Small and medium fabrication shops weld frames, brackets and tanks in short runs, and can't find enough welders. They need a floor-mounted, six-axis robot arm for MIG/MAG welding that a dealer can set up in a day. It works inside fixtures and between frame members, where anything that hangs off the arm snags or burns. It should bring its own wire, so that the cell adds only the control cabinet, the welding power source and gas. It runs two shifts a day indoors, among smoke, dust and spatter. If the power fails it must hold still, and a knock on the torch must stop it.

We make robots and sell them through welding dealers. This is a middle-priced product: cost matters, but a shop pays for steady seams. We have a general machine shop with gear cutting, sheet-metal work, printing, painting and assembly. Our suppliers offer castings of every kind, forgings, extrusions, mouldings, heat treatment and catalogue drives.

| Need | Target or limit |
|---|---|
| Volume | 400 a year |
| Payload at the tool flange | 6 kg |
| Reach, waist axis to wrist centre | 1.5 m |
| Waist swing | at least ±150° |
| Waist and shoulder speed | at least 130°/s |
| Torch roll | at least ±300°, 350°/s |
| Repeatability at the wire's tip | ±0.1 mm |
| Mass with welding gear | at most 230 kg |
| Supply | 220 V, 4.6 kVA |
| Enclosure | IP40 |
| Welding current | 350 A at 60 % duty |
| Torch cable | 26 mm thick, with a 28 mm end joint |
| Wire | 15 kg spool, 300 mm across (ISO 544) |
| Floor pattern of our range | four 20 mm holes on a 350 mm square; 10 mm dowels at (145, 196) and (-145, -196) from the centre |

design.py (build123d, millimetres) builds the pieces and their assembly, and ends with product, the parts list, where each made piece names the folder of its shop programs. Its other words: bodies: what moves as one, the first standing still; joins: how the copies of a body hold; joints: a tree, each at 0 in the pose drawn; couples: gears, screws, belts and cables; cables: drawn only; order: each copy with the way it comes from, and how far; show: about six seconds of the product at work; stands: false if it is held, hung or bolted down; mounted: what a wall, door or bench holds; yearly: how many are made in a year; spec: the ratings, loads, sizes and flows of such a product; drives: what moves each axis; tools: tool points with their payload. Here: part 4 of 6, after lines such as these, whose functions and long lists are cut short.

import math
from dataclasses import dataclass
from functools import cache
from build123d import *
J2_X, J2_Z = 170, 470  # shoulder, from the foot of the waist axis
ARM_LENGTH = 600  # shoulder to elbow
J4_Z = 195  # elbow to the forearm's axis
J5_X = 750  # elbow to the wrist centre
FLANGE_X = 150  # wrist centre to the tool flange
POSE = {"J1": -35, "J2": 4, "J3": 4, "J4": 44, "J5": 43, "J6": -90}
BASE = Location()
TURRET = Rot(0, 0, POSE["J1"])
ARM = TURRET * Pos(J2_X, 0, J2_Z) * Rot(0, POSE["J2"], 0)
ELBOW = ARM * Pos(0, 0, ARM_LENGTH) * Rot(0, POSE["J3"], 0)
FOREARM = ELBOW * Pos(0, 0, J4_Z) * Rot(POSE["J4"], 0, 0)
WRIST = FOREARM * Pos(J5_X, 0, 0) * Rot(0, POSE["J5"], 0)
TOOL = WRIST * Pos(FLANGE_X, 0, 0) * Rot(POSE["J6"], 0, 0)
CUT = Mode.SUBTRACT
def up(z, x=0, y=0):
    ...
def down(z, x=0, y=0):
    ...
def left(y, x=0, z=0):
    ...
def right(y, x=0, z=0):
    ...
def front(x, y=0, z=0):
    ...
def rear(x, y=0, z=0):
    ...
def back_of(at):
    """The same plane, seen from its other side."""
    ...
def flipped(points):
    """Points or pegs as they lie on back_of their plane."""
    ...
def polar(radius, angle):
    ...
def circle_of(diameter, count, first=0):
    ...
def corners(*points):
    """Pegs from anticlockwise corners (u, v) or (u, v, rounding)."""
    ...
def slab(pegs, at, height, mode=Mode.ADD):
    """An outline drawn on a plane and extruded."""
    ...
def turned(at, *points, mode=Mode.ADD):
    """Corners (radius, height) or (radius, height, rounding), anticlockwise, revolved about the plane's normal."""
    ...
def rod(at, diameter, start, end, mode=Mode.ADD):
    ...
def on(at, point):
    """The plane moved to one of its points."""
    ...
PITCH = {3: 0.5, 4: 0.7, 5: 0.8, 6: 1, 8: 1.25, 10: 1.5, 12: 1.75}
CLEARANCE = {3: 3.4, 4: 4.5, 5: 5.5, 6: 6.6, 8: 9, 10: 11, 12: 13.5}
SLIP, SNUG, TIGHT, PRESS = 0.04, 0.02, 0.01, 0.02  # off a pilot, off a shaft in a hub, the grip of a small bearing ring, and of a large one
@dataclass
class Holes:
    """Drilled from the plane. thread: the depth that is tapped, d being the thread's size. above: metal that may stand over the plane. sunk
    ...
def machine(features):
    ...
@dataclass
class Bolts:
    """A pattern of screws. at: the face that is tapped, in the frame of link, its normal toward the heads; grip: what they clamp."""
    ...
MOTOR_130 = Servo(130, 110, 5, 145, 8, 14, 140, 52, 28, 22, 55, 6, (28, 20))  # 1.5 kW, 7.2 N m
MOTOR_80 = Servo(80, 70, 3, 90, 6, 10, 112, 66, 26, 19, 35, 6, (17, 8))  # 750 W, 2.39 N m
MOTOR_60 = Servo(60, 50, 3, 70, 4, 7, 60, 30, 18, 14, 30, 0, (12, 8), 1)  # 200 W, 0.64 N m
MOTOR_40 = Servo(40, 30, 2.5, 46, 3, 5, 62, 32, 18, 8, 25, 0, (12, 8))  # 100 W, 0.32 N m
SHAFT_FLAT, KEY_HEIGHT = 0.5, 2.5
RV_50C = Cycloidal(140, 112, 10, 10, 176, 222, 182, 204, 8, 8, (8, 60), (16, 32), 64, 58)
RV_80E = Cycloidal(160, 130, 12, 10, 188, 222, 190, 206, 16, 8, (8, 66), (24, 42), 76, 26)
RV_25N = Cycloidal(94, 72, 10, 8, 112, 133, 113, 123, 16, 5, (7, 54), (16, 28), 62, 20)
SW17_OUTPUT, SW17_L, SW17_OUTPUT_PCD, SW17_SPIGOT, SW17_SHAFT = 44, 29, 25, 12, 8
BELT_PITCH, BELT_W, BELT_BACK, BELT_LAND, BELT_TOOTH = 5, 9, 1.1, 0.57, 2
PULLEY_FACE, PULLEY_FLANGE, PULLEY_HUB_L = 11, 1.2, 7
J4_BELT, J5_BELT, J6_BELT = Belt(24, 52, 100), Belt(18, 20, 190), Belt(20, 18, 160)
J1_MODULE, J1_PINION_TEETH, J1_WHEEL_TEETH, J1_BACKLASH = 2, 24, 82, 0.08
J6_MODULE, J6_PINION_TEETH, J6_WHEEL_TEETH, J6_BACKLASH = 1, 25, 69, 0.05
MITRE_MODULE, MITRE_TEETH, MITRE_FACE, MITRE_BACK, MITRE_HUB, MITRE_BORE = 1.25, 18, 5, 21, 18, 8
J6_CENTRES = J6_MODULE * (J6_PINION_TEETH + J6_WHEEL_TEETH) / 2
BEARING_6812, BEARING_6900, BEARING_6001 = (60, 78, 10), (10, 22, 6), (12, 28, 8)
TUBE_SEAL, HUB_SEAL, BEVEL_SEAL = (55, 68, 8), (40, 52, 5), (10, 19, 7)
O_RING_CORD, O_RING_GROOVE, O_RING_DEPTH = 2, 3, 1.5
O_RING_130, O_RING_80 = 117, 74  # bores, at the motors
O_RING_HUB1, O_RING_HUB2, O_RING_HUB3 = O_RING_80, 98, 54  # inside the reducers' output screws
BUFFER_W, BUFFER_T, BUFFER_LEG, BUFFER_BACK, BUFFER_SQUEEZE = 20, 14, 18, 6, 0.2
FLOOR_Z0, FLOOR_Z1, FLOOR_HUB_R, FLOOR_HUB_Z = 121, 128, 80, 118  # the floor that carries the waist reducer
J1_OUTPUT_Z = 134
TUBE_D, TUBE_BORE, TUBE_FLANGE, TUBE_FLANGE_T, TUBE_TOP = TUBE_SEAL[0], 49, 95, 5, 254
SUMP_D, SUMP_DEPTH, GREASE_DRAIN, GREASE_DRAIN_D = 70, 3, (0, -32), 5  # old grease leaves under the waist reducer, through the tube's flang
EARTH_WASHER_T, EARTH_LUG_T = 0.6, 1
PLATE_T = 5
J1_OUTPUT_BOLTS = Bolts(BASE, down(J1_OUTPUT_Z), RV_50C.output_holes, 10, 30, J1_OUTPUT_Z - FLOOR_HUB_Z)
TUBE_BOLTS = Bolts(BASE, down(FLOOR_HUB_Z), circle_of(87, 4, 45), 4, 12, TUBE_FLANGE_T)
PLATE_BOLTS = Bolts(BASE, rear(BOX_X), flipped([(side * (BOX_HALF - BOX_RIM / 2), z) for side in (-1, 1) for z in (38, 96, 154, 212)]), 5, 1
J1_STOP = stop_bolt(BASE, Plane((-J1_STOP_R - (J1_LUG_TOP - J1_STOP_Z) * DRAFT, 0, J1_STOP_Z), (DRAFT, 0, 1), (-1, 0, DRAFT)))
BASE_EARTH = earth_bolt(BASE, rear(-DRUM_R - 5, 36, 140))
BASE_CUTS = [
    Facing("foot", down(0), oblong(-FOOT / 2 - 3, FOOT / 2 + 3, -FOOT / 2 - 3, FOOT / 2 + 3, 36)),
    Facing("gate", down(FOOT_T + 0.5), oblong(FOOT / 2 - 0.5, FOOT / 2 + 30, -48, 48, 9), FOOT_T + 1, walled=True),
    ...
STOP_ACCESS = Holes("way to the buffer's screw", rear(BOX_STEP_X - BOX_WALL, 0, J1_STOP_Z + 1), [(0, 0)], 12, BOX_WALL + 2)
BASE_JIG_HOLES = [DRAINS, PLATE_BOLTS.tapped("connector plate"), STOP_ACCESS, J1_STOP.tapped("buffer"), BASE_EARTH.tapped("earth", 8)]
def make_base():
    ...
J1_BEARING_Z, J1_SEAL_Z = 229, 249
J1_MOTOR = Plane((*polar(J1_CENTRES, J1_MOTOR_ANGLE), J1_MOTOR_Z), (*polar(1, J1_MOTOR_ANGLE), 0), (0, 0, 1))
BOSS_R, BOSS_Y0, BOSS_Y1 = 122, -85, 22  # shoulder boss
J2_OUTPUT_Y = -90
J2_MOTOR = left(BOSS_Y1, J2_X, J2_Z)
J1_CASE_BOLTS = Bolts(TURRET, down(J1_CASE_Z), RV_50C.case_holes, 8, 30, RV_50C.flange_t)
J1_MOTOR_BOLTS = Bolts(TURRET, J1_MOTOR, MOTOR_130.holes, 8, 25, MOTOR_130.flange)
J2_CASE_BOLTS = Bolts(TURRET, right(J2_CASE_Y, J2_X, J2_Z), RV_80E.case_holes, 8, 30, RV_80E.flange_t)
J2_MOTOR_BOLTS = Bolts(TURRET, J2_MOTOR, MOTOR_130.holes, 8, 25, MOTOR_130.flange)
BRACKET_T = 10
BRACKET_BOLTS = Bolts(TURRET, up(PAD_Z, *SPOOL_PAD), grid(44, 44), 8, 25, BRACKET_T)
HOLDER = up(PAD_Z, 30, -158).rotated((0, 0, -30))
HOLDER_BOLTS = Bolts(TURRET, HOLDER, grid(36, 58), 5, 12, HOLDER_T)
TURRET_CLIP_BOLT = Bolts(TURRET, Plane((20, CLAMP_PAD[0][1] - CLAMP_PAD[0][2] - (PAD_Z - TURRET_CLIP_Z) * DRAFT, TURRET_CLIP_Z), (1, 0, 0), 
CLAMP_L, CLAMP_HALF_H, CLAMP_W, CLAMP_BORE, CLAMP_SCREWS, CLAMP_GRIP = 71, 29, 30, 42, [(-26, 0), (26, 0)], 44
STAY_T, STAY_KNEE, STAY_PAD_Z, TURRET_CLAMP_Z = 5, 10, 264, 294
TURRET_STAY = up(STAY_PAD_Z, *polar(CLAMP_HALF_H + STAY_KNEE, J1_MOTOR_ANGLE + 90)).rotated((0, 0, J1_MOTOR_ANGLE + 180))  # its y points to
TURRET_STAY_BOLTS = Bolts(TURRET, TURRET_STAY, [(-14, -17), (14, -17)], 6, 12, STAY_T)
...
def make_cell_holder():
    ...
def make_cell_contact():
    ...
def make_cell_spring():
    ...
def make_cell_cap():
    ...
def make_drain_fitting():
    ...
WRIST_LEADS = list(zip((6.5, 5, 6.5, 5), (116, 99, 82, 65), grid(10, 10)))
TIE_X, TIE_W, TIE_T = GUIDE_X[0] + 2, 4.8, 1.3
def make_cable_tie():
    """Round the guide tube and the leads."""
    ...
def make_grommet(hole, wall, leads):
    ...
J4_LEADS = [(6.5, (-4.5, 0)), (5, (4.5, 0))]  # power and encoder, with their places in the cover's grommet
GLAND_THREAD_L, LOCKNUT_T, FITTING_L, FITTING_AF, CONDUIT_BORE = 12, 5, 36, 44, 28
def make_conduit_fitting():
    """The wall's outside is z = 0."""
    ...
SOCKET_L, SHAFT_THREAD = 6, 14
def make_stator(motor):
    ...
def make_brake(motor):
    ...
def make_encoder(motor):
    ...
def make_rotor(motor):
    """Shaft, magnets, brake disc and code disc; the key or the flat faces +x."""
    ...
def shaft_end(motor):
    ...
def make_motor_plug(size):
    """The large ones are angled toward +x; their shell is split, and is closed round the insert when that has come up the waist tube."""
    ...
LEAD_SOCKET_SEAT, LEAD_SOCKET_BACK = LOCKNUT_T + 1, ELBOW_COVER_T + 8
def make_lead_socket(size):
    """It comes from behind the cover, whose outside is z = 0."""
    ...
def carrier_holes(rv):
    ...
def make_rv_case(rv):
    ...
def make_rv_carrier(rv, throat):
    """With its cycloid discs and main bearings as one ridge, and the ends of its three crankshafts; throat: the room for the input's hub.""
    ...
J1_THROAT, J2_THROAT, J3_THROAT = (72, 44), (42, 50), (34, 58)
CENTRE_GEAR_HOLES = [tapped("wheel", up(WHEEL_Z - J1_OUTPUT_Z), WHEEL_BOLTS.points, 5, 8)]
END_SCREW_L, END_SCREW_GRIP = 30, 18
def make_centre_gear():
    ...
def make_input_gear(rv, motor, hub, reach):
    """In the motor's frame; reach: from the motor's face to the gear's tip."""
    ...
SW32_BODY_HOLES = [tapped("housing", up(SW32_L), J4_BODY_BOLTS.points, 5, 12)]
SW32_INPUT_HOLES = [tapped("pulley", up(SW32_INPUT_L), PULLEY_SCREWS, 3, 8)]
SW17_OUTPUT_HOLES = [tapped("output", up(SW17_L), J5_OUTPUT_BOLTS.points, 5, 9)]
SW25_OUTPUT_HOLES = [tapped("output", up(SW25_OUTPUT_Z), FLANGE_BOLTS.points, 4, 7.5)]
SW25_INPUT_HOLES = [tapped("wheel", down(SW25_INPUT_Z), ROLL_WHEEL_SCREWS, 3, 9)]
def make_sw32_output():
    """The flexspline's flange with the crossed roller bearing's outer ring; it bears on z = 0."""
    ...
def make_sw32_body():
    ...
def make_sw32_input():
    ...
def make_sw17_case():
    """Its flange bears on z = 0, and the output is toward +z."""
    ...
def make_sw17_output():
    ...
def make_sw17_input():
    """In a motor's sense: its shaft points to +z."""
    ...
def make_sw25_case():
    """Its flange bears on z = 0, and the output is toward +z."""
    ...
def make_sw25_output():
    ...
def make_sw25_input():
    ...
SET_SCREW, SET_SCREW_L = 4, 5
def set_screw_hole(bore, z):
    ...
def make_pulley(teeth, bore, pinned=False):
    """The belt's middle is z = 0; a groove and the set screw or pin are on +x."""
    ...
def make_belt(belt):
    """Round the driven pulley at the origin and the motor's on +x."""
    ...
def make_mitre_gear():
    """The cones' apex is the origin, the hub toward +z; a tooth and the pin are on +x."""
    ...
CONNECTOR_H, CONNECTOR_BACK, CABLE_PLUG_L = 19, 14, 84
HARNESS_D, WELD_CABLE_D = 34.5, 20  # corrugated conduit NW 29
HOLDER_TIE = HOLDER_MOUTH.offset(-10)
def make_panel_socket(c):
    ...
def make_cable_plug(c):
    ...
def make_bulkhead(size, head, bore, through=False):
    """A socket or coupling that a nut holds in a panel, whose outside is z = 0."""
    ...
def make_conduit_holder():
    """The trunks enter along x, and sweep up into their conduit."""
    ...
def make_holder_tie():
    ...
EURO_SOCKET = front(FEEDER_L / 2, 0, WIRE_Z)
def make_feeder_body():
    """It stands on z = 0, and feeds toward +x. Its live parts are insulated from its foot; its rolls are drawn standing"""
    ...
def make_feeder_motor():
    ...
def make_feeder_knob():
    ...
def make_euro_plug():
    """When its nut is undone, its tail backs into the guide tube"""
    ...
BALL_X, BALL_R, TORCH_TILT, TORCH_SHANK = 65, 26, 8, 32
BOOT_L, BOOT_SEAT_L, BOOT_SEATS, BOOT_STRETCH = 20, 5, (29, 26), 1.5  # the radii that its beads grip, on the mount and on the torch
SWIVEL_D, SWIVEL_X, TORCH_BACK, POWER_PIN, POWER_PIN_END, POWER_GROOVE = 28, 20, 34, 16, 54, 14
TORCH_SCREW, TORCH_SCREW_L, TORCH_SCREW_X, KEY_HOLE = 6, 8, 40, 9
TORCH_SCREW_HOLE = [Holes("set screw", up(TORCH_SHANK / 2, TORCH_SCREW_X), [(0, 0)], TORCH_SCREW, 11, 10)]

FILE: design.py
NUT_X, NECK_START, NECK_STRAIGHT, NECK_BEND, NECK_ANGLE, NECK_TAIL, NOZZLE_L, NECK_D = 124, 149, 16, 60, 35, 36, 48, 20
NECK_END = Pos(NECK_START + NECK_STRAIGHT, 0, -NECK_BEND) * Rot(0, NECK_ANGLE, 0) * Pos(NECK_TAIL, 0, NECK_BEND)


def make_torch_mount():
    tilt, seat, pilot = math.radians(TORCH_TILT), MOUNT_X + MOUNT_BOLTS.grip, MOUNT_PILOT / 2 - SLIP
    mouth = (MOUNT_END + BOOT_SEAT_L - BALL_X) * math.tan(tilt) + TORCH_SHANK / 2 / math.cos(tilt) + 0.05
    with BuildPart() as mount:
        turned(front(0), (MOUNT_BORE / 2, MOUNT_X - 2.5), (pilot, MOUNT_X - 2.5), (pilot, MOUNT_X), (42, MOUNT_X), (42, seat), (37, seat), (37, MOUNT_STEP), (MOUNT_D / 2, MOUNT_STEP, 1), (MOUNT_D / 2, MOUNT_END, 2),
               (BOOT_SEATS[0], MOUNT_END), (BOOT_SEATS[0], MOUNT_END + BOOT_SEAT_L), (mouth, MOUNT_END + BOOT_SEAT_L), (mouth, BALL_X), (MOUNT_BORE / 2, BALL_X))
        add(Solid.make_sphere(BALL_R + 0.05, front(BALL_X)), mode=CUT)
        machine([MOUNT_BOLTS.passing("screws"), MOUNT_BOLTS.spots("screw heads", 9.5, MOUNT_END - seat)])
        rod(up(0, TORCH_SCREW_X), KEY_HOLE, 0, MOUNT_D / 2, CUT)
    return mount.part


def make_torch_body():
    collar = MOUNT_END + BOOT_L - BOOT_SEAT_L
    with BuildPart() as body:
        turned(front(0), (0, TORCH_BACK), (TORCH_SHANK / 2, TORCH_BACK), (TORCH_SHANK / 2, collar), (BOOT_SEATS[1], collar), (BOOT_SEATS[1], collar + BOOT_SEAT_L), (15, NUT_X - 4), (15, NUT_X), (0, NUT_X))
        add(Solid.make_sphere(BALL_R, front(BALL_X)))
        rod(front(0), POWER_PIN, 0, POWER_PIN_END + 1, CUT)
        machine(TORCH_SCREW_HOLE)
    return body.part


def make_cable_swivel():
    with BuildPart() as swivel:
        pin, groove = POWER_PIN - SLIP, (TORCH_SCREW_X - 3.2, TORCH_SCREW_X + 3.2)
        Turned([(SWIVEL_D, SWIVEL_X, TORCH_BACK), (pin, TORCH_BACK, groove[0]), (POWER_GROOVE, *groove), (pin, groove[1], POWER_PIN_END)]).revolve()
    return swivel.part


def make_torch_boot():
    """A bellows from the mount to the torch's collar."""
    rear_bead, front_bead = [r - BOOT_STRETCH for r in BOOT_SEATS]
    with BuildPart() as boot:
        turned(front(MOUNT_END), (rear_bead, 0), (36, 0), (36, 5, 1.5), (31, 8, 1.5), (33, 13, 1.5), (29, BOOT_L, 1), (front_bead, BOOT_L), (front_bead, BOOT_L - BOOT_SEAT_L), (30, 12.5), (rear_bead, 8))
    return boot.part


def make_torch_nut():
    with BuildPart() as nut:
        turned(front(NUT_X), (0, 0), (12.5, 0), (12.5, 14), (11, 16), (11, NECK_START - NUT_X), (0, NECK_START - NUT_X))
    return nut.part


def make_torch_lock():
    with BuildPart() as knob:
        turned(down(-12.5, NUT_X + 7), (0, 0), (3, 0), (3, 5), (7, 6), (7, 14, 2), (0, 14))
    return knob.part


def make_torch_neck():
    with BuildPart() as neck:
        rod(front(NECK_START), NECK_D, 0, NECK_STRAIGHT)
        revolve(Face(Wire.make_circle(NECK_D / 2, front(NECK_START + NECK_STRAIGHT))), Axis((NECK_START + NECK_STRAIGHT, 0, -NECK_BEND), (0, 1, 0)), NECK_ANGLE)
        rod(Plane(NECK_END * rear(0).location), NECK_D, 0, NECK_TAIL)
    return neck.part


def make_contact_tip():
    """With its holder, the diffuser and the wire's stick-out."""
    with BuildPart() as tip:
        turned(front(0), (0, 0), (NECK_D / 2, 0), (NECK_D / 2, 6), (8, 6), (8, 18), (4, 22), (4, NOZZLE_L - 6), (2, NOZZLE_L - 1), (0.5, NOZZLE_L - 1), (0.5, NOZZLE_L + 12), (0, NOZZLE_L + 12))
    return tip.part


def make_nozzle():
    with BuildPart() as nozzle:
        turned(front(0), (8, 6), (NECK_D / 2, 6), (NECK_D / 2, NOZZLE_L - 14), (8, NOZZLE_L), (6.5, NOZZLE_L), (8, NOZZLE_L - 14))
    return nozzle.part


# The spool and what carries it: the bracket's outer face is z = 0
SHROUD_R, SHROUD_T, SHROUD_L, SPOOL_Z0 = 185, 2, 134, SPOOL_Y - BRACKET_Y
STUD_L, LID_BEAD, LID_PLAY = 17, 0.6, 0.1
HUB_CAP_THREAD, SPOOL_PIN_R, WIRE_OUTLET_ANGLE, WIRE_OUTLET_L = 40, 44.5, 105, 150
WIRE_OUTLET = Plane((*polar(SHROUD_R - 20, -WIRE_OUTLET_ANGLE), SPOOL_Z0 + SPOOL_W / 2), (0, 0, 1), (*polar(1, -WIRE_OUTLET_ANGLE - 90), 0))


def make_spindle():
    with BuildPart() as spindle:
        Turned([(SPINDLE_STUD, -BRACKET_T - STUD_L, SHROUD_T), (70, SHROUD_T, 10), (20, 10, 100), (30, 100, 108)]).revolve()
    return spindle.part


def make_spool_hub():
    end = SPOOL_Z0 + SPOOL_W
    with BuildPart() as hub:
        Turned([(110, 10, SPOOL_Z0), (SPOOL_BORE - 0.5, SPOOL_Z0, end)], [(20.1, 10, 100), (HUB_CAP_THREAD, 100, end)]).revolve()
        rod(up(SPOOL_Z0, SPOOL_PIN_R), 9.5, 0, 10)
    return hub.part


def make_hub_cap():
    end = SPOOL_Z0 + SPOOL_W
    with BuildPart() as cap:
        Turned([(HUB_CAP_THREAD, end - 12, end), (76, end, end + 8)]).revolve()
        for point in circle_of(80, 8):
            rod(on(up(end), point), 12, 0, 8, CUT)
    return cap.part


SPOOL_CORE, SPOOL_CHEEK, COIL_D = 200, 5, 286


def make_spool():
    with BuildPart() as spool:
        Turned([(SPOOL_D, 0, SPOOL_CHEEK), (SPOOL_CORE, SPOOL_CHEEK, SPOOL_W - SPOOL_CHEEK), (SPOOL_D, SPOOL_W - SPOOL_CHEEK, SPOOL_W)], [(SPOOL_BORE, 0, SPOOL_W)], 1).revolve()
        for k in range(6):
            slab(corners((34, 0, 3), (93, -34, 6), (93, 34, 6)), up(0).rotated((0, 0, 30 + 60 * k)), SPOOL_W, CUT)
        rod(up(0, SPOOL_PIN_R), 10, 0, 14, CUT)
    return spool.part


def make_wire_coil():
    with BuildPart() as coil:
        Turned([(COIL_D, SPOOL_CHEEK, SPOOL_W - SPOOL_CHEEK)], [(SPOOL_CORE, SPOOL_CHEEK, SPOOL_W - SPOOL_CHEEK)]).revolve()
    return coil.part


def make_shroud():
    bore, inner = CLEARANCE[SPINDLE_STUD] / 2, SHROUD_R - SHROUD_T
    with BuildPart() as shroud:
        turned(up(0), (bore, 0), (SHROUD_R, 0, 20), (SHROUD_R, SHROUD_L - 6), (SHROUD_R + LID_BEAD, SHROUD_L - 5), (SHROUD_R + LID_BEAD, SHROUD_L - 3), (SHROUD_R, SHROUD_L), (inner, SHROUD_L), (inner, SHROUD_T, 20 - SHROUD_T), (bore, SHROUD_T))
        rod(WIRE_OUTLET, 20, 60, WIRE_OUTLET_L)
        rod(WIRE_OUTLET, 11, 50, WIRE_OUTLET_L, CUT)
    return shroud.part


def make_shroud_lid():
    with BuildPart() as lid:
        top, lip = SHROUD_L + SHROUD_T, SHROUD_R + LID_PLAY
        wall = lip + LID_BEAD
        turned(up(0), (0, SHROUD_L), (wall, SHROUD_L), (wall, SHROUD_L - 5), (lip, SHROUD_L - 6), (lip, SHROUD_L - 8), (wall, SHROUD_L - 12), (wall + 1.5, SHROUD_L - 12), (wall + 1.5, top, 1.5), (0, top))
    return lid.part


# ---------------------------------------------------------------- where the pieces sit
def at(link, plane, turn=0):
    return link * plane.location * Rot(0, 0, turn)


def toward(driven, motor):
    """The plane of a belt, with x along its line of centres."""
    run = motor.origin - driven.origin
    return Plane(driven.origin, run - driven.z_dir * run.dot(driven.z_dir), driven.z_dir)


def pulley_places(link, plane, belt):
    return at(link, plane, belt.phases[0]), at(link, plane) * Pos(belt.centres, 0, 0) * Rot(0, 0, belt.phases[1])


def set_screw(hub, bore, z):
    return hub * front((bore - SNUG) / 2 - SHAFT_FLAT + SNUG / 2 + SET_SCREW_L, 0, z).location


def in_groove(link, face):
    return at(link, face.offset(-O_RING_DEPTH / 2))


def on_case(case, rv):
    return at(case, up(rv.o_ring[1]))


FLIP = Rot(180, 0, 0)
J1_REDUCER = at(BASE, up(J1_OUTPUT_Z))
J1_CASE, J1_WHEEL = TURRET * J1_REDUCER, WHEEL_BOLTS.link
J1_STATOR = at(TURRET, back_of(J1_MOTOR), -90)
J1_ROTOR = J1_STATOR * Rot(0, 0, 180 / J1_PINION_TEETH)
J2_CASE, J2_CARRIER, J2_STATOR = at(TURRET, left(J2_OUTPUT_Y, J2_X, J2_Z)), at(ARM, left(J2_OUTPUT_Y)), at(TURRET, back_of(J2_MOTOR), 90)
J3_CASE, J3_CARRIER, J3_STATOR = at(ELBOW, left(J3_OUTPUT_Y)), at(ARM, left(J3_OUTPUT_Y, 0, ARM_LENGTH)), at(ELBOW, back_of(J3_MOTOR), 180)
J2_REACH, J3_REACH = BOSS_Y1 - J2_OUTPUT_Y - 18, EBOSS_Y1 - J3_OUTPUT_Y - 16
J4_PLANE, J5_PLANE, J6_PLANE = toward(rear(J4_BELT_X, 0, J4_Z), J4_MOTOR), toward(right(-BELT_Y, J5_X), J5_MOTOR), toward(left(BELT_Y, J5_X), J6_MOTOR)
J4_DRIVEN, J4_DRIVER = pulley_places(ELBOW, J4_PLANE, J4_BELT)
J5_DRIVEN, J5_DRIVER = pulley_places(FOREARM, J5_PLANE, J5_BELT)
J6_DRIVEN, J6_DRIVER = pulley_places(FOREARM, J6_PLANE, J6_BELT)
J4_BODY, J4_INPUT = at(ELBOW, rear(NECK_X, 0, J4_Z)), J4_DRIVEN * Pos(0, 0, J4_BELT_X - NECK_X)
J4_STATOR, J4_ROTOR = at(ELBOW, J4_MOTOR, 90), J4_DRIVER * Pos(0, 0, J4_BELT_X - CHAMBER_FLOOR)
TO_CHEEK = Pos(0, 0, CHEEK_FLOOR - BELT_Y)
J5_STATOR, J6_STATOR = at(FOREARM, J5_MOTOR, 180), at(FOREARM, J6_MOTOR, 180)
J5_CASE = at(FOREARM, left(-CHEEK_FLOOR, J5_X))
BEVEL_SHAFT_AT = J6_DRIVEN * Pos(0, 0, -BELT_Y)
BEVEL_GEAR = BEVEL_SHAFT_AT * Pos(0, 0, J6_CENTRES)
PINION_TURN = 180 / MITRE_TEETH - (180 + math.degrees(math.asin(WRIST_MOTOR_Z / J6_BELT.centres)) + J6_BELT.phases[0] - POSE["J5"])  # each gear stands in mesh with the one before
PINION_AT = at(WRIST, PINION_SHAFT, PINION_TURN)
ROLL_WHEEL_AT = at(WRIST, front(0), (180 * (J6_PINION_TEETH + 1) - PINION_TURN * J6_PINION_TEETH) / J6_WHEEL_TEETH)
J6_INPUT = ROLL_WHEEL_AT * Pos(0, 0, WRIST_X1)
HUB_AT = at(TOOL, front(-FLANGE_X))
SPOOL_AT = at(TURRET, left(BRACKET_Y, SPOOL_X, SPOOL_Z))
FEEDER = at(ELBOW, up(SHELF_Z, FEEDER_X - FEEDER_L / 2))
PANEL_OUTSIDE = PANEL.offset(PLATE_T)
NOZZLE = TOOL * NECK_END
BEARINGS_6812 = [at(TURRET, up(J1_BEARING_Z)), at(WRIST, left(TRUNNION_Y + 2))]
BEARINGS_6900 = [at(WRIST, left(y)) for y in BEVEL_BEARINGS_Y]
BEARINGS_6001 = [at(WRIST, PINION_SHAFT.offset(x)) for x in PINION_BEARINGS_X]
ARM_CLIPS = [at(ARM, on(ARM_CLIP_BOLTS.at, point), 180) for point in ARM_CLIP_BOLTS.points[::-1]]
PLUG_L = 8
SET_SCREWS = [set_screw(J4_DRIVER * FLIP, MOTOR_60.shaft, PULLEY_SCREW), set_screw(J5_DRIVER, MOTOR_40.shaft, PULLEY_SCREW), set_screw(J5_DRIVEN, SW17_SHAFT, PULLEY_SCREW), set_screw(J6_DRIVER, MOTOR_40.shaft, PULLEY_SCREW)]
SPRING_PINS = [at(hub, front(0, 0, z)) for hub, z in ((J6_DRIVEN, PULLEY_SCREW), (BEVEL_GEAR, MITRE_BACK - MITRE_PIN), (PINION_AT, MITRE_BACK - MITRE_PIN))]
STOPS = [at(stop.link, stop.at) for stop in (J1_STOP, J2_STOP, J3_STOP)]
GREASE_PLUGS = [at(ARM, on(back_of(port.at.offset(-PLUG_L)), (x, 0))) for port in GREASE_PORTS for x, _ in port.points] + [at(TURRET, J1_VENT)] + [at(WRIST, seat) for seat, _ in WRIST_PORTS]
TURRET_CLIP = at(TURRET, TURRET_CLIP_BOLT.at, 120)
CLAMP_SEATS = [at(bolts.link, bolts.at) for bolts in CLAMP_BOLTS]
CLAMP_HALVES = [place for seat in CLAMP_SEATS for place in (seat, seat * Pos(0, 0, 2 * CLAMP_HALF_H) * FLIP)]
CLAMP_INSERTS = [at(BASE, Plane((BASE_CLAMP_X, 0, STAY_Z + STAY_T + CLAMP_HALF_H), (0, 0, -1), (1, 0, 0))), at(TURRET, up(TURRET_CLAMP_Z))]  # the harness lies untwisted at the waist's zero
TORCH_SCREW_AT = at(TOOL, up(POWER_GROOVE / 2 + TORCH_SCREW_L, TORCH_SCREW_X))
COVER_GROMMET = on(front(ELBOW_COVER.origin.X), *flipped([MOTOR_GROMMET]))


def plugs(stator, motor, turn=0):
    return [(size, at(stator, socket, turn)) for size, socket in zip(motor.plugs, motor.sockets)]


# Each motor's power plug and encoder plug, from axis 1 to axis 6, and the plugs on the chamber's cover: (size, place)
MOTOR_PLUGS = [*plugs(J1_STATOR, MOTOR_130, 180), *plugs(J2_STATOR, MOTOR_130), *plugs(J3_STATOR, MOTOR_80), *plugs(J4_STATOR, MOTOR_60), *plugs(J5_STATOR, MOTOR_40), *plugs(J6_STATOR, MOTOR_40)]
COVER_PLUGS = [(size, at(ELBOW, on(ELBOW_COVER.offset(LEAD_SOCKET_SEAT), point))) for size, point in LEAD_SOCKETS]


def plug_places(size):
    return [place for d, place in MOTOR_PLUGS + COVER_PLUGS if d == size]


def socket_places(size):
    return [at(ELBOW, on(ELBOW_COVER, point)) for d, point in LEAD_SOCKETS if d == size]


def locknut_places(size):
    """On the connector plate, then on the chamber's cover."""
    return [at(BASE, on(PANEL_INSIDE, *flipped([point]))) for point, d in BULKHEADS if d == size] + [at(ELBOW, on(ELBOW_COVER, point)) for d, point in LEAD_SOCKETS if PANEL_THREAD[d] == size]


EARTHS = [PLATE_EARTH, BASE_EARTH, TURRET_EARTH, ARM_EARTH]
EARTH_LUGS = [at(bolt.link, bolt.at.offset(EARTH_WASHER_T), turn) for bolt, turn in zip(EARTHS, (30, 90, 180, 270))]

DRAIN_FITTING = at(BASE, down(FLOOR_HUB_Z - TUBE_FLANGE_T, *GREASE_DRAIN))
PINION_BOLT = Bolts(J1_ROTOR, up(MOTOR_130.shaft_l), [(0, 0)], 6, 16, END_WASHER_T + 0.5)
J2_INPUT_BOLT = Bolts(J2_STATOR, up(MOTOR_130.shaft_l), [(0, 0)], 6, END_SCREW_L, END_SCREW_GRIP)
J3_INPUT_BOLT = Bolts(J3_STATOR, up(MOTOR_80.shaft_l), [(0, 0)], 6, END_SCREW_L, END_SCREW_GRIP)
PULLEY_BOLTS = Bolts(J4_DRIVEN, up(J4_PULLEY_SEAT), PULLEY_SCREWS, 3, 20, PULLEY_FACE / 2 - J4_PULLEY_SEAT)
ROLL_WHEEL_BOLTS = Bolts(ROLL_WHEEL_AT, down(WHEEL_X[1]), ROLL_WHEEL_SCREWS, 3, 16, WHEEL_X[1] - WHEEL_X[0])
# All screws are of class 12.9 and, but for the earth screws, go in with medium threadlocker; in aluminium they are tightened as class 8.8, at the insulator and the harness's clamps to 5 N m, and on plastic by hand.
# The covers, the roll reducer, the tool flange, the trunnion, the bore cap and the grease plugs go on with sealant.
SCREWS = [J1_OUTPUT_BOLTS, TUBE_BOLTS, PLATE_BOLTS, POWER_BOLTS, SIGNAL_BOLTS, BOARD_BOLTS, *EARTHS, J1_CASE_BOLTS, J1_MOTOR_BOLTS, J2_CASE_BOLTS, J2_MOTOR_BOLTS, BRACKET_BOLTS, HOLDER_BOLTS, WHEEL_BOLTS, PINION_BOLT,
          J2_INPUT_BOLT, J2_OUTPUT_BOLTS, J3_OUTPUT_BOLTS, ARM_CLIP_BOLTS, J3_CASE_BOLTS, J3_MOTOR_BOLTS, J3_INPUT_BOLT, J4_BODY_BOLTS, J4_PLATE_BOLTS, J4_MOTOR_BOLTS, PULLEY_BOLTS, ELBOW_COVER_BOLTS, SLEEVE_BOLTS,
          SHELF_BOLTS, FEEDER_BOLTS, J4_RING_BOLTS, J5_CASE_BOLTS, J5_PLATE_BOLTS, J6_PLATE_BOLTS, J5_MOTOR_BOLTS, J6_MOTOR_BOLTS, RIGHT_COVER_BOLTS, LEFT_COVER_BOLTS, J5_OUTPUT_BOLTS, TRUNNION_BOLTS, J6_CASE_BOLTS,
          ROLL_WHEEL_BOLTS, FLANGE_BOLTS, INSULATOR_BOLTS, MOUNT_BOLTS, STAY_BOLTS, *CLAMP_BOLTS, TURRET_STAY_BOLTS, TURRET_CLIP_BOLT, GUARD_BOLTS, J1_STOP, J2_STOP, J3_STOP]


def of_size(size, length):
    return [(bolts, point) for bolts in SCREWS if (bolts.size, bolts.length) == (size, length) for point in bolts.points]


def screw_places(size, length):
    return [at(bolts.link, on(bolts.heads, point)) for bolts, point in of_size(size, length)]


if __name__ == "__main__":
    assembly = Compound(children=[
        BASE * make_base(),  # Base-1
        at(BASE, up(FLOOR_HUB_Z)) * make_waist_tube(),  # Waist tube-1
        at(BASE, up(FLOOR_HUB_Z)) * make_waist_liner(),  # Waist liner-1
        at(BASE, PANEL) * make_connector_plate(),  # Connector plate-1
        at(BASE, on(PANEL_OUTSIDE, POWER.at)) * make_panel_socket(POWER),  # Power socket-1
        at(BASE, on(PANEL_OUTSIDE, POWER.at)) * make_cable_plug(POWER),  # Power plug-1
        at(BASE, on(PANEL_OUTSIDE, SIGNAL.at)) * make_panel_socket(SIGNAL),  # Signal socket-1
        at(BASE, on(PANEL_OUTSIDE, SIGNAL.at)) * make_cable_plug(SIGNAL),  # Signal plug-1
        at(BASE, on(PANEL_OUTSIDE, WELD_SOCKET)) * make_bulkhead(WELD_SOCKET_D, 34, 13),  # Welding socket-1
        at(BASE, on(PANEL_OUTSIDE, GAS_SOCKET)) * make_bulkhead(GAS_SOCKET_D, 17, 5, True),  # Gas coupling-1
        at(BASE, on(PANEL_OUTSIDE, GREASE_OUTLET)) * make_bulkhead(GREASE_OUTLET_D, 22, 6),  # Grease outlet-1
        DRAIN_FITTING * make_drain_fitting(),  # Drain fitting-1
        *[place * make_nut(24, 30, LOCKNUT_T) for place in locknut_places(24)],  # Locknut M24
        *[place * make_nut(20, 24, LOCKNUT_T) for place in locknut_places(20)],  # Locknut M20
        *[place * make_nut(16, 20, LOCKNUT_T) for place in locknut_places(16)],  # Locknut M16
        *[place * make_nut(12, 17, LOCKNUT_T) for place in locknut_places(12)],  # Locknut M12
        *[at(BASE, on(PANEL_INSIDE, point)) * make_standoff() for point in STANDOFFS],  # Standoff
        at(BASE, BOARD) * make_battery_board(),  # Battery board-1
        at(BASE, on(PANEL_OUTSIDE, CELL_HOLDER)) * make_cell_holder(),  # Cell holder-1
        at(BASE, on(PANEL_OUTSIDE, CELL_HOLDER)) * make_cell_contact(),  # Cell contact-1
        at(BASE, on(PANEL_OUTSIDE, CELL_HOLDER)) * make_cell(),  # Encoder cell-1
        at(BASE, on(PANEL_OUTSIDE, CELL_HOLDER)) * make_cell_spring(),  # Cell spring-1
        at(BASE, on(PANEL_OUTSIDE, CELL_HOLDER)) * make_cell_cap(),  # Cell cap-1
        *[at(bolt.link, bolt.at) * make_toothed_washer() for bolt in EARTHS],  # Toothed washer
        *[place * make_earth_lug() for place in EARTH_LUGS],  # Earth lug
        at(BASE, STAY) * make_harness_stay(),  # Harness stay-1
        at(TURRET, TURRET_STAY) * make_clamp_stay(),  # Clamp stay-1
        *[place * make_clamp_half() for place in CLAMP_HALVES],  # Clamp half
        *[place * make_clamp_insert() for place in CLAMP_INSERTS],  # Clamp insert
        *[place * make_stop_bush() for place in STOPS],  # Stop bush
        *[at(place, Plane((-BUFFER_W / 2, 0, 0), (0, 0, 1), (1, 0, 0))) * make_stop_buffer() for place in STOPS],  # Stop buffer
        at(BASE, STOP_ACCESS.at) * make_blanking_plug(),  # Blanking plug-1
        in_groove(ARM, left(J3_OUTPUT_Y, 0, ARM_LENGTH)) * make_o_ring(O_RING_HUB3),  # O-ring 54-1
        *[place * make_o_ring(O_RING_80) for place in (in_groove(ELBOW, J3_MOTOR), in_groove(BASE, up(J1_OUTPUT_Z)), in_groove(BASE, down(FLOOR_HUB_Z)))],  # O-ring 74

        TURRET * make_turret(),  # Turret-1
        J1_CASE * make_rv_case(RV_50C),  # Waist reducer case-1
        on_case(J1_CASE, RV_50C) * make_o_ring(RV_50C.o_ring[0]),  # O-ring 179-1
        J1_REDUCER * make_rv_carrier(RV_50C, J1_THROAT),  # Waist reducer carrier-1
        J1_WHEEL * J1_REDUCER * make_centre_gear(),  # Centre gear-1
        at(J1_WHEEL, up(WHEEL_Z)) * make_waist_wheel(),  # Waist wheel-1
        *[place * make_bearing_ring(BEARING_6812, True) for place in BEARINGS_6812],  # Bearing 6812 outer ring
        *[place * make_bearing_ring(BEARING_6812, False) for place in BEARINGS_6812],  # Bearing 6812 inner ring
        at(TURRET, down(J1_SEAL_Z)) * make_shaft_seal(TUBE_SEAL),  # Tube seal-1
        at(J1_ROTOR, up(PINION_Z)) * make_waist_pinion(),  # Waist pinion-1
        at(J1_ROTOR, up(PINION_Z + PINION_L)) * make_end_washer(),  # End washer-1
        *[place * make_stator(MOTOR_130) for place in (J1_STATOR, J2_STATOR)],  # Stator 130
        *[place * make_rotor(MOTOR_130) for place in (J1_ROTOR, J2_STATOR)],  # Rotor 130
        *[place * make_brake(MOTOR_130) for place in (J1_STATOR, J2_STATOR)],  # Brake 130
        *[place * make_encoder(MOTOR_130) for place in (J1_STATOR, J2_STATOR)],  # Encoder 130
        *[place * make_motor_plug(28) for place in plug_places(28)],  # Motor plug M28
        *[place * make_motor_plug(20) for place in plug_places(20)],  # Motor plug M20
        *[in_groove(TURRET, face) * make_o_ring(O_RING_130) for face in (J1_MOTOR, J2_MOTOR)],  # O-ring 117
        *[place * make_grease_nipple() for place in (at(TURRET, J1_NIPPLE), at(TURRET, J2_NIPPLE), at(ELBOW, J3_NIPPLE))],  # Grease nipple
        at(TURRET, HOLDER) * make_conduit_holder(),  # Conduit holder-1
        at(at(TURRET, HOLDER), HOLDER_TIE) * make_holder_tie(),  # Holder tie-1
        J2_CASE * make_rv_case(RV_80E),  # Shoulder reducer case-1
        on_case(J2_CASE, RV_80E) * make_o_ring(RV_80E.o_ring[0]),  # O-ring 187-1
        J2_CARRIER * make_rv_carrier(RV_80E, J2_THROAT),  # Shoulder reducer carrier-1
        J2_STATOR * make_input_gear(RV_80E, MOTOR_130, 38, J2_REACH),  # Shoulder input gear-1

        ARM * make_lower_arm(),  # Lower arm-1
        in_groove(ARM, left(J2_OUTPUT_Y)) * make_o_ring(O_RING_HUB2),  # O-ring 98-1
        *[place * make_set_screw(8, PLUG_L) for place in GREASE_PLUGS],  # Grease plug
        *[place * make_p_clip(WELD_CABLE_D) for place in (*ARM_CLIPS, TURRET_CLIP)],  # Cable clip
        J3_CASE * make_rv_case(RV_25N),  # Elbow reducer case-1
        on_case(J3_CASE, RV_25N) * make_o_ring(RV_25N.o_ring[0]),  # O-ring 110-1
        J3_CARRIER * make_rv_carrier(RV_25N, J3_THROAT),  # Elbow reducer carrier-1
        J3_STATOR * make_input_gear(RV_25N, MOTOR_80, 32, J3_REACH),  # Elbow input gear-1

        ELBOW * make_elbow_housing(),  # Elbow housing-1
        J3_STATOR * make_stator(MOTOR_80),  # Stator 80-1
        J3_STATOR * make_rotor(MOTOR_80),  # Rotor 80-1
        J3_STATOR * make_brake(MOTOR_80),  # Brake 80-1
        J3_STATOR * make_encoder(MOTOR_80),  # Encoder 80-1
        *[place * make_motor_plug(17) for place in plug_places(17)],  # Motor plug M17
        J4_BODY * make_sw32_body(),  # Forearm reducer body-1
        at(FOREARM, rear(NECK_X)) * make_sw32_output(),  # Forearm reducer output-1
        J4_INPUT * make_sw32_input(),  # Forearm wave generator-1
        J4_DRIVEN * make_hollow_pulley(),  # Hollow pulley-1
        J4_DRIVER * FLIP * make_pulley(J4_BELT.motor, MOTOR_60.shaft),  # Pulley 24-1
        at(ELBOW, J4_PLANE) * make_belt(J4_BELT),  # Forearm belt-1
        at(ELBOW, J4_MOTOR) * make_forearm_motor_plate(),  # Forearm motor plate-1
        J4_STATOR * make_stator(MOTOR_60),  # Stator 60-1
        J4_ROTOR * make_rotor(MOTOR_60),  # Rotor 60-1
        J4_STATOR * make_brake(MOTOR_60),  # Brake 60-1
        J4_STATOR * make_encoder(MOTOR_60),  # Encoder 60-1
        *[place * make_motor_plug(12) for place in plug_places(12)],  # Motor plug M12
        *[place * make_motor_plug(8) for place in plug_places(8)],  # Motor plug M8
        at(ELBOW, rear(ELBOW_BACK)) * make_chamber_cover(),  # Chamber cover-1
        at(ELBOW, GUARD_BOLTS.at) * make_belt_guard(),  # Belt guard-1
        *[at(ELBOW, on(front(ELBOW_BACK), point)) * make_press_nut() for point in flipped(SHELF_BOLTS.points)],  # Press nut
        at(ELBOW, COVER_GROMMET) * make_grommet(MOTOR_GROMMET_D, ELBOW_COVER_T, J4_LEADS),  # Cover grommet-1
        at(ELBOW, front(ELBOW_COVER.origin.X, 0, J4_Z)) * make_forearm_sleeve(),  # Forearm sleeve-1
        at(ELBOW, SLEEVE_BOLTS.at.offset(TUBE_FLANGE_T)) * make_guide_flange(),  # Guide flange-1
        at(ELBOW, front(0, 0, J4_Z)) * make_guide_tube(),  # Guide tube-1
        at(ELBOW, front(TIE_X, 0, J4_Z)) * make_cable_tie(),  # Cable tie-1
        at(ELBOW, on(ELBOW_COVER, HARNESS_GLAND)) * make_conduit_fitting(),  # Conduit fitting-1
        at(ELBOW, on(front(ELBOW_BACK), *flipped([HARNESS_GLAND]))) * make_nut(HARNESS_GLAND_D, 36, LOCKNUT_T),  # Locknut M32-1
        *[place * make_lead_socket(17) for place in socket_places(17)],  # Lead socket M17
        *[place * make_lead_socket(12) for place in socket_places(12)],  # Lead socket M12
        *[place * make_lead_socket(8) for place in socket_places(8)],  # Lead socket M8

        FOREARM * make_forearm(),  # Forearm-1
        at(FOREARM, right(-CHEEK_OUT)) * make_right_cover(),  # Right cover-1
        at(FOREARM, left(CHEEK_OUT)) * make_left_cover(),  # Left cover-1
        *[at(FOREARM, plane) * make_wrist_motor_plate() for plane in (J5_MOTOR, J6_MOTOR)],  # Wrist motor plate
        at(FOREARM, BULKHEAD) * make_grommet(GROMMET_D, BULKHEAD_T, WRIST_LEADS),  # Grommet-1
        *[place * make_stator(MOTOR_40) for place in (J5_STATOR, J6_STATOR)],  # Stator 40
        *[place * TO_CHEEK * make_rotor(MOTOR_40) for place in (J5_DRIVER, J6_DRIVER)],  # Rotor 40
        *[place * make_brake(MOTOR_40) for place in (J5_STATOR, J6_STATOR)],  # Brake 40
        *[place * make_encoder(MOTOR_40) for place in (J5_STATOR, J6_STATOR)],  # Encoder 40
        J5_DRIVER * make_pulley(J5_BELT.motor, MOTOR_40.shaft),  # Pulley 18-1
        J5_DRIVEN * make_pulley(J5_BELT.driven, SW17_SHAFT),  # Pulley 20-1
        at(FOREARM, J5_PLANE) * make_belt(J5_BELT),  # Bend belt-1
        J6_DRIVER * make_pulley(J6_BELT.motor, MOTOR_40.shaft),  # Pulley 20-2
        J6_DRIVEN * make_pulley(J6_BELT.driven, BEARING_6900[0], True),  # Pinned pulley 18-1
        at(FOREARM, J6_PLANE) * make_belt(J6_BELT),  # Roll belt-1
        *[place * make_set_screw(SET_SCREW, SET_SCREW_L) for place in SET_SCREWS],  # Set screw M4x5
        *[place * make_spring_pin() for place in SPRING_PINS],  # Spring pin
        J5_CASE * make_sw17_case(),  # Wrist reducer case-1
        at(WRIST, left(-CHEEK_FLOOR)) * make_sw17_output(),  # Wrist reducer output-1
        J5_DRIVEN * TO_CHEEK * make_sw17_input(),  # Wrist wave generator-1

        WRIST * make_wrist_body(),  # Wrist body-1
        at(WRIST, left(0)) * make_trunnion(),  # Trunnion-1
        at(WRIST, left(SHAFT_ARM_Y0 + 1)) * make_bore_cap(),  # Bore cap-1
        BEVEL_SHAFT_AT * make_bevel_shaft(),  # Bevel shaft-1
        at(WRIST, right(BEVEL_SEAL_Y)) * make_shaft_seal(BEVEL_SEAL),  # Bevel seal-1
        *[place * make_bearing_ring(BEARING_6900, True) for place in BEARINGS_6900],  # Bearing 6900 outer ring
        *[place * make_bearing_ring(BEARING_6900, False) for place in BEARINGS_6900],  # Bearing 6900 inner ring
        *[place * make_mitre_gear() for place in (BEVEL_GEAR, PINION_AT)],  # Mitre gear
        PINION_AT * make_roll_pinion(),  # Roll pinion-1
        at(PINION_AT, up(MITRE_BACK)) * make_shim(),  # Shim-1
        *[place * make_bearing_ring(BEARING_6001, True) for place in BEARINGS_6001],  # Bearing 6001 outer ring
        *[place * make_bearing_ring(BEARING_6001, False) for place in BEARINGS_6001],  # Bearing 6001 inner ring
        at(WRIST, PINION_SHAFT) * make_bearing_spacer(),  # Bearing spacer-1
        at(WRIST, down(-BEARING_SPACER.outside[0][0] / 2 - SPACER_SCREW_L, SPACER_SEAT.origin.X, J6_CENTRES)) * make_set_screw(SPACER_SCREW, SPACER_SCREW_L),  # Set screw M6x10-1
        at(WRIST, front(HUB_SEAL_X)) * make_shaft_seal(HUB_SEAL),  # Hub seal-1
        ROLL_WHEEL_AT * make_roll_wheel(),  # Roll wheel-1
        J6_INPUT * make_sw25_input(),  # Roll wave generator-1
        at(WRIST, front(WRIST_X1)) * make_sw25_case(),  # Roll reducer case-1
        at(HUB_AT, up(WRIST_X1)) * make_sw25_output(),  # Roll reducer output-1
        HUB_AT * make_tool_flange(),  # Tool flange-1

        at(TOOL, on(front(-TOOL_DOWEL_L / 2 - 1), *TOOL_DOWEL)) * make_dowel(),  # Dowel-1
        at(TOOL, front(0)) * make_wrist_liner(),  # Wrist liner-1
        at(TOOL, front(0)) * make_insulator(),  # Insulator-1
        *[at(TOOL, front(SLEEVE_GRIP, *point)) * make_headed_bush(BUSH_D, CLEARANCE[5], SLEEVE_GRIP) for point in INSULATOR_BOLTS.points],  # Screw sleeve
        *[at(TOOL, rear(MOUNT_X - INSERT_L, *point)) * make_headed_bush(BUSH_D + INSERT_KNURL, 5, INSERT_L) for point in MOUNT_BOLTS.points],  # Threaded insert
        TOOL * make_torch_mount(),  # Torch mount-1
        at(TOOL, front(0)) * make_cable_swivel(),  # Cable swivel-1
        TORCH_SCREW_AT * make_set_screw(TORCH_SCREW, TORCH_SCREW_L),  # Set screw M6x8-1
        TOOL * make_torch_body(),  # Torch body-1
        TOOL * make_torch_boot(),  # Torch boot-1
        TOOL * make_torch_nut(),  # Neck nut-1
        TOOL * make_torch_lock(),  # Neck lock-1
        TOOL * make_torch_neck(),  # Torch neck-1
        NOZZLE * make_contact_tip(),  # Contact tip-1
        NOZZLE * make_nozzle(),  # Gas nozzle-1
        at(ELBOW, SHELF) * make_feeder_shelf(),  # Feeder shelf-1
        FEEDER * make_feeder_body(),  # Wire feeder-1
        FEEDER * make_feeder_motor(),  # Feeder motor-1
        FEEDER * make_feeder_knob(),  # Pressure knob-1
        at(FEEDER, EURO_SOCKET) * make_euro_plug(),  # Euro plug-1
        at(TURRET, BRACKET) * make_spool_bracket(),  # Spool bracket-1
        SPOOL_AT * make_shroud(),  # Spool cover-1
        SPOOL_AT * make_shroud_lid(),  # Spool lid-1
        SPOOL_AT * make_spindle(),  # Spindle-1
        at(SPOOL_AT, down(-BRACKET_T)) * make_lock_nut(),  # Nut M12-1
        SPOOL_AT * make_spool_hub(),  # Spool hub-1
        SPOOL_AT * make_hub_cap(),  # Hub cap-1
        at(SPOOL_AT, up(SPOOL_Z0)) * make_spool(),  # Spool-1
        at(SPOOL_AT, up(SPOOL_Z0)) * make_wire_coil(),  # Welding wire-1

        *[place * make_screw(3, 6) for place in screw_places(3, 6)],  # Screw M3x6
        *[place * make_screw(3, 8) for place in screw_places(3, 8)],  # Screw M3x8
        *[place * make_screw(3, 10) for place in screw_places(3, 10)],  # Screw M3x10
        *[place * make_screw(3, 16) for place in screw_places(3, 16)],  # Screw M3x16
        *[place * make_screw(3, 20) for place in screw_places(3, 20)],  # Screw M3x20
        *[place * make_screw(4, 8) for place in screw_places(4, 8)],  # Screw M4x8
        *[place * make_screw(4, 10) for place in screw_places(4, 10)],  # Screw M4x10
        *[place * make_screw(4, 12) for place in screw_places(4, 12)],  # Screw M4x12
        *[place * make_screw(4, 14) for place in screw_places(4, 14)],  # Screw M4x14
        *[place * make_screw(4, 16) for place in screw_places(4, 16)],  # Screw M4x16
        *[place * make_screw(4, 20) for place in screw_places(4, 20)],  # Screw M4x20
        *[place * make_screw(4, 25) for place in screw_places(4, 25)],  # Screw M4x25
        *[place * make_screw(5, 8) for place in screw_places(5, 8)],  # Screw M5x8
        *[place * make_screw(5, 10) for place in screw_places(5, 10)],  # Screw M5x10
        *[place * make_screw(5, 12) for place in screw_places(5, 12)],  # Screw M5x12
        *[place * make_screw(5, 14) for place in screw_places(5, 14)],  # Screw M5x14
        *[place * make_screw(5, 16) for place in screw_places(5, 16)],  # Screw M5x16
        *[place * make_screw(5, 20) for place in screw_places(5, 20)],  # Screw M5x20
        *[place * make_screw(5, 22) for place in screw_places(5, 22)],  # Screw M5x22
        *[place * make_screw(6, 12) for place in screw_places(6, 12)],  # Screw M6x12
        *[place * make_screw(6, 16) for place in screw_places(6, 16)],  # Screw M6x16
        *[place * make_screw(6, 20) for place in screw_places(6, 20)],  # Screw M6x20
        *[place * make_screw(6, 30) for place in screw_places(6, 30)],  # Screw M6x30
        *[place * make_screw(6, 50) for place in screw_places(6, 50)],  # Screw M6x50
        *[place * make_screw(8, 25) for place in screw_places(8, 25)],  # Screw M8x25
        *[place * make_screw(8, 30) for place in screw_places(8, 30)],  # Screw M8x30
        *[place * make_screw(10, 30) for place in screw_places(10, 30)],  # Screw M10x30
        *[place * make_screw(10, 40) for place in screw_places(10, 40)],  # Screw M10x40
    ])


# ---------------------------------------------------------------- product
def screws(*patterns):
    """The copies of these patterns."""
    return [f"Screw M{p.size}x{p.length}-{k}" for p in patterns for k, (bolts, _) in enumerate(of_size(p.size, p.length), 1) if bolts is p]


def ones(*names):
    return [name if name.rpartition("-")[2].isdigit() and "-" in name else name + "-1" for name in names]


def point(place, *local):
    return [round(v, 3) for v in (place * Pos(*local)).position]


def way(place, *local):
    return [round(v, 5) for v in (place * Pos(*local)).position - place.position]


def thread(male, d, pitch, start, end):
    return {"male": male, "d": d, "pitch": pitch, "from": [round(v, 3) for v in start], "to": [round(v, 3) for v in end]}


def threads(features):
    return [thread(False, f.d, PITCH[f.d], f.at.from_local_coords((*p, 0)), f.at.from_local_coords((*p, -f.thread))) for f in features if isinstance(f, Holes) and f.thread for p in f.points]


def along_z(male, d, pitch, start, end):
    return [thread(male, d, pitch, (0, 0, start), (0, 0, end))]


def made(name, material, finish, features=()):
    return {name: {"folder": name.lower().replace(" ", "_"), "material": material, "finish": finish, **({"threads": threads(features)} if threads(features) else {})}}


def bought(name, material, finish, grams, threads=None, **more):
    return {"bought": name, "material": material, "finish": finish, "grams": grams, **({"threads": threads} if threads else {}), **more}


def servo(motor, watts, rated, most, grams, in_grease=False):
    name = f"AC servo motor {motor.frame} mm frame, {watts} W, 220 V, {rated} rpm rated, {most} at most, with 24 V brake and 17-bit absolute encoder" + in_grease * ", oil seal option"
    power, encoder = [[thread(True, size, 1, seat.origin, seat.offset(SOCKET_L).origin)] for size, seat in zip(motor.plugs, motor.sockets)]
    return {f"Stator {motor.frame}": bought(name, "steel", BLACK, round(0.58 * grams), power), f"Rotor {motor.frame}": bought(name, "steel", "steel", round(0.22 * grams), threads(shaft_end(motor))),
            f"Brake {motor.frame}": bought(name, "steel", BLACK, round(0.16 * grams), encoder), f"Encoder {motor.frame}": bought(name, "aluminium", BLACK, round(0.04 * grams))}


def rings(name, unit, grams):
    return {f"{name} {ring} ring": bought(unit, "bearing steel", "ground steel", share) for ring, share in zip(("outer", "inner"), grams)}


def pulley(teeth, bore, grams, pinned=False):
    name = f"timing pulley HTD 5M, {teeth} teeth, 9 wide, bore {bore}" + ", cross-drilled" * pinned
    return {f"{'Pinned pulley' if pinned else 'Pulley'} {teeth}": bought(name, "aluminium", "aluminium", grams, None if pinned else threads(set_screw_hole(bore, PULLEY_SCREW)))}


def belt(drive, grams):
    return bought(f"timing belt HTD 5M, 9 wide, endless, {drive.teeth * BELT_PITCH} long", "rubber", "black rubber", grams)


def seal(size, grams):
    return bought("rotary shaft seal %d x %d x %d, type A, NBR" % size, "rubber NBR", "black rubber", grams)


def locknut(size, grams):
    return {f"Locknut M{size}": bought(f"locknut M{size} x 1.5", "brass", "nickel", grams, along_z(False, size, 1.5, 0, LOCKNUT_T))}


def panel_thread(size):
    return along_z(True, size, 1.5, -GLAND_THREAD_L, 0)


def connector(name, c, insert, grams):
    return {f"{name} socket": bought(f"box-mounting receptacle MIL-DTL-5015, {insert}", "aluminium", "nickel", grams, along_z(True, c.thread, CONNECTOR_PITCH, 6, CONNECTOR_H)),
            f"{name} plug": bought(f"cable plug MIL-DTL-5015 with conduit clamp, {insert}", "aluminium", "nickel", 2 * grams, along_z(False, c.thread, CONNECTOR_PITCH, 8, CONNECTOR_H))}


PLUG_RATINGS = {28: "power and brake, 6 poles, 630 V 30 A", 20: "encoder, 8 poles, 60 V 3 A", 17: "power and brake, 6 poles, 630 V 14 A", 12: "power and brake, M-coded, 6 poles, 630 V 8 A", 8: "encoder, 8 poles, 30 V 1.5 A"}
RED, BLACK, GREY = "#d8141c paint", "black paint", "#2e2a2a paint"
# The aluminium castings come from the foundry solution treated and aged to T6
IRON, ALLOY, GEAR_STEEL, MILD = "ductile iron", "aluminium A356", "case-hardening steel 16MnCr5", "mild steel S235"
RV_50C_UNIT, RV_80E_UNIT, RV_25N_UNIT = "hollow cycloidal reducer RV-50C, 32.54:1, 490 N m, with centre gear", "cycloidal reducer RV-80E, 121:1, 784 N m, with input gear", "cycloidal reducer RV-25N, 126:1, 245 N m, with input gear"
SW32_UNIT, SW17_UNIT = "large-bore strain wave reducer, size 32, 50:1, bore 55, with crossed roller bearing", "strain wave reducer, size 17, 80:1, with crossed roller bearing and input shaft"
SW25_UNIT = "large-bore strain wave reducer, size 25, 30:1, 15 N m, bore 41, with crossed roller bearing"
TORCH = "air-cooled robot MIG torch 350 A, 35 degree neck, in a sprung anti-collision mount with a break contact 24 V"
CELL_HOLDER_UNIT, CELL_CAP_UNIT = "panel-mounted holder for one AA cell, with lead and plug", "screw cap with spring contact, of a panel-mounted cell holder"
FEEDER_UNIT, HOLDER_UNIT, SPOOL_UNIT = "robot MIG feeder unit, four rolls, geared motor 24 V 60 W", "spool holder with friction brake, for a bore of 52", "spool BS 300 with 15 kg of welding wire ER70S-6, 1.0 mm"

PIECES = {
    **made("Base", "cast iron", BLACK, BASE_CUTS + BASE_JIG_HOLES), **made("Turret", IRON, RED, TURRET_CUTS + TURRET_JIG_HOLES), **made("Lower arm", ALLOY, RED, GREASE_PORTS + ARM_JIG_HOLES),
    **made("Elbow housing", ALLOY, RED, ELBOW_CUTS + ELBOW_JIG_HOLES), **made("Forearm", ALLOY, RED, FOREARM_CUTS), **made("Wrist body", ALLOY, RED, WRIST_CUTS + WRIST_JIG_HOLES),
    **made("Right cover", ALLOY, GREY), **made("Left cover", ALLOY, GREY),
    **made("Waist tube", "steel C45", "blackened steel", WAIST_TUBE_HOLES), **made("Forearm sleeve", "acetal (POM)", "black plastic"), **made("Wrist liner", "acetal (POM)", "black plastic"),
    **made("Waist liner", "acetal (POM)", "black plastic"), **made("Belt guard", "PA12", "black plastic"), **made("Clamp stay", MILD, "zinc steel", CLAMP_STAY_HOLES),
    **made("Guide tube", MILD, "zinc steel"), **made("Guide flange", MILD, "zinc steel"),
    **made("Stop buffer", "TPU", "black rubber"), **made("Stop bush", "steel C45", "blackened steel"), **made("Harness stay", MILD, "zinc steel", HARNESS_STAY.flat.drilled),
    **made("Waist wheel", GEAR_STEEL, "steel"), **made("Waist pinion", GEAR_STEEL, "steel"), **made("End washer", "steel C45", "blackened steel"),
    **made("Hollow pulley", "aluminium 6061-T6", "aluminium"), **made("Trunnion", "steel C45", "blackened steel"), **made("Bevel shaft", "alloy steel 42CrMo4", "steel"),
    **made("Roll pinion", GEAR_STEEL, "steel"), **made("Bearing spacer", "steel C45", "blackened steel"), **made("Roll wheel", GEAR_STEEL, "steel"),
    **made("Tool flange", "alloy steel 42CrMo4", "blackened steel", TOOL_FLANGE_HOLES), **made("Insulator", "phenolic laminate", "black plastic"),
    **made("Forearm motor plate", MILD, "zinc steel", FOREARM_MOTOR_PLATE.drilled), **made("Wrist motor plate", MILD, "zinc steel", WRIST_MOTOR_PLATE.drilled),
    **made("Connector plate", MILD, BLACK, CONNECTOR_PLATE.drilled), **made("Chamber cover", "aluminium 5052-H32", RED, CHAMBER_COVER.drilled),
    **made("Feeder shelf", "structural steel S355", BLACK), **made("Spool bracket", MILD, BLACK), **made("Battery board", "FR4", "green plastic"),

    **servo(MOTOR_130, 1500, 2000, 3500, 8200, in_grease=True), **servo(MOTOR_80, 750, 3000, 5000, 3400, in_grease=True), **servo(MOTOR_60, 200, 3000, 5000, 1300), **servo(MOTOR_40, 100, 3000, 5000, 700),
    **{f"Motor plug M{size}": bought(f"keyed circular plug M{size} for {PLUG_RATINGS[size]}", "plastic", "black plastic", grams, along_z(False, size, 1, 0, SOCKET_L)) for size, grams in ((28, 90), (20, 70), (17, 25), (12, 12), (8, 5))},
    **{f"Lead socket M{size}": bought(f"keyed rear-mounted socket M{size} for {PLUG_RATINGS[size]}", "brass", "nickel", grams,
                                      along_z(True, PANEL_THREAD[size], 1.5, -ELBOW_COVER_T, LEAD_SOCKET_SEAT) + along_z(True, size, 1, LEAD_SOCKET_SEAT, LEAD_SOCKET_SEAT + SOCKET_L)) for size, grams in ((17, 32), (12, 20), (8, 10))},
    "Waist reducer case": bought(RV_50C_UNIT, "steel", "blackened steel", 6200),
    "Waist reducer carrier": bought(RV_50C_UNIT, "steel", "steel", 7400, threads(carrier_holes(RV_50C))),
    "Centre gear": bought(RV_50C_UNIT, "steel", "steel", 900, threads(CENTRE_GEAR_HOLES)),
    "Shoulder reducer case": bought(RV_80E_UNIT, "steel", "blackened steel", 4400),
    "Shoulder reducer carrier": bought(RV_80E_UNIT, "steel", "blackened steel", 8700, threads(carrier_holes(RV_80E))),
    "Shoulder input gear": bought(RV_80E_UNIT, "steel", "steel", 400),
    "Elbow reducer case": bought(RV_25N_UNIT, "steel", "blackened steel", 1300),
    "Elbow reducer carrier": bought(RV_25N_UNIT, "steel", "blackened steel", 2500, threads(carrier_holes(RV_25N))),
    "Elbow input gear": bought(RV_25N_UNIT, "steel", "steel", 260),
    "Forearm reducer body": bought(SW32_UNIT, "steel", "steel", 1500, threads(SW32_BODY_HOLES)),
    "Forearm reducer output": bought(SW32_UNIT, "steel", "blackened steel", 900),
    "Forearm wave generator": bought(SW32_UNIT, "steel", "steel", 800, threads(SW32_INPUT_HOLES)),
    "Wrist reducer case": bought(SW17_UNIT, "steel", "blackened steel", 400),
    "Wrist reducer output": bought(SW17_UNIT, "steel", "steel", 220, threads(SW17_OUTPUT_HOLES)),
    "Wrist wave generator": bought(SW17_UNIT, "steel", "steel", 90),
    "Roll reducer case": bought(SW25_UNIT, "steel", "blackened steel", 900),
    "Roll reducer output": bought(SW25_UNIT, "steel", "steel", 480, threads(SW25_OUTPUT_HOLES)),
    "Roll wave generator": bought(SW25_UNIT, "steel", "steel", 220, threads(SW25_INPUT_HOLES)),
    **pulley(24, 14, 40), **pulley(18, 8, 24), **pulley(20, 8, 29), **pulley(18, 10, 24, True),
    "Forearm belt": belt(J4_BELT, 18), "Bend belt": belt(J5_BELT, 34), "Roll belt": belt(J6_BELT, 28),
    "Mitre gear": bought("mitre gear with case-hardened teeth, module 1.25, 18 teeth, bore 8, cross-drilled", "steel", "blackened steel", 22),
    "Spring pin": bought("slotted spring pin ISO 8752 3 x 16, heavy duty, 6.32 kN", "spring steel", "blackened steel", 0.53, flexible=True),
    "Shim": bought("shim ring 8 x 14 x 1, steel, DIN 988", "steel", "steel", 0.8),
    **rings("Bearing 6812", "sealed thin section ball bearing 6812-2RS, 60 x 78 x 10", (62, 42)),
    **rings("Bearing 6900", "deep groove ball bearing 6900-2RZ C3, with non-contact seals, 10 x 22 x 6", (6, 3.5)),
    **{f"Bearing 6001 {ring} ring": {"bought": "BEARING 6001"} for ring in ("outer", "inner")},
    "Tube seal": seal(TUBE_SEAL, 24), "Hub seal": seal(HUB_SEAL, 8), "Bevel seal": seal(BEVEL_SEAL, 2.5),
    "Bore cap": bought("cup core plug 36 x 5, steel", "steel", RED, 13),
    **{f"O-ring {bore}": {"bought": f"ORING {bore}x{O_RING_CORD}"} for bore in (O_RING_HUB3, O_RING_80, O_RING_HUB2, O_RING_130, *(rv.o_ring[0] for rv in (RV_50C, RV_80E, RV_25N)))},
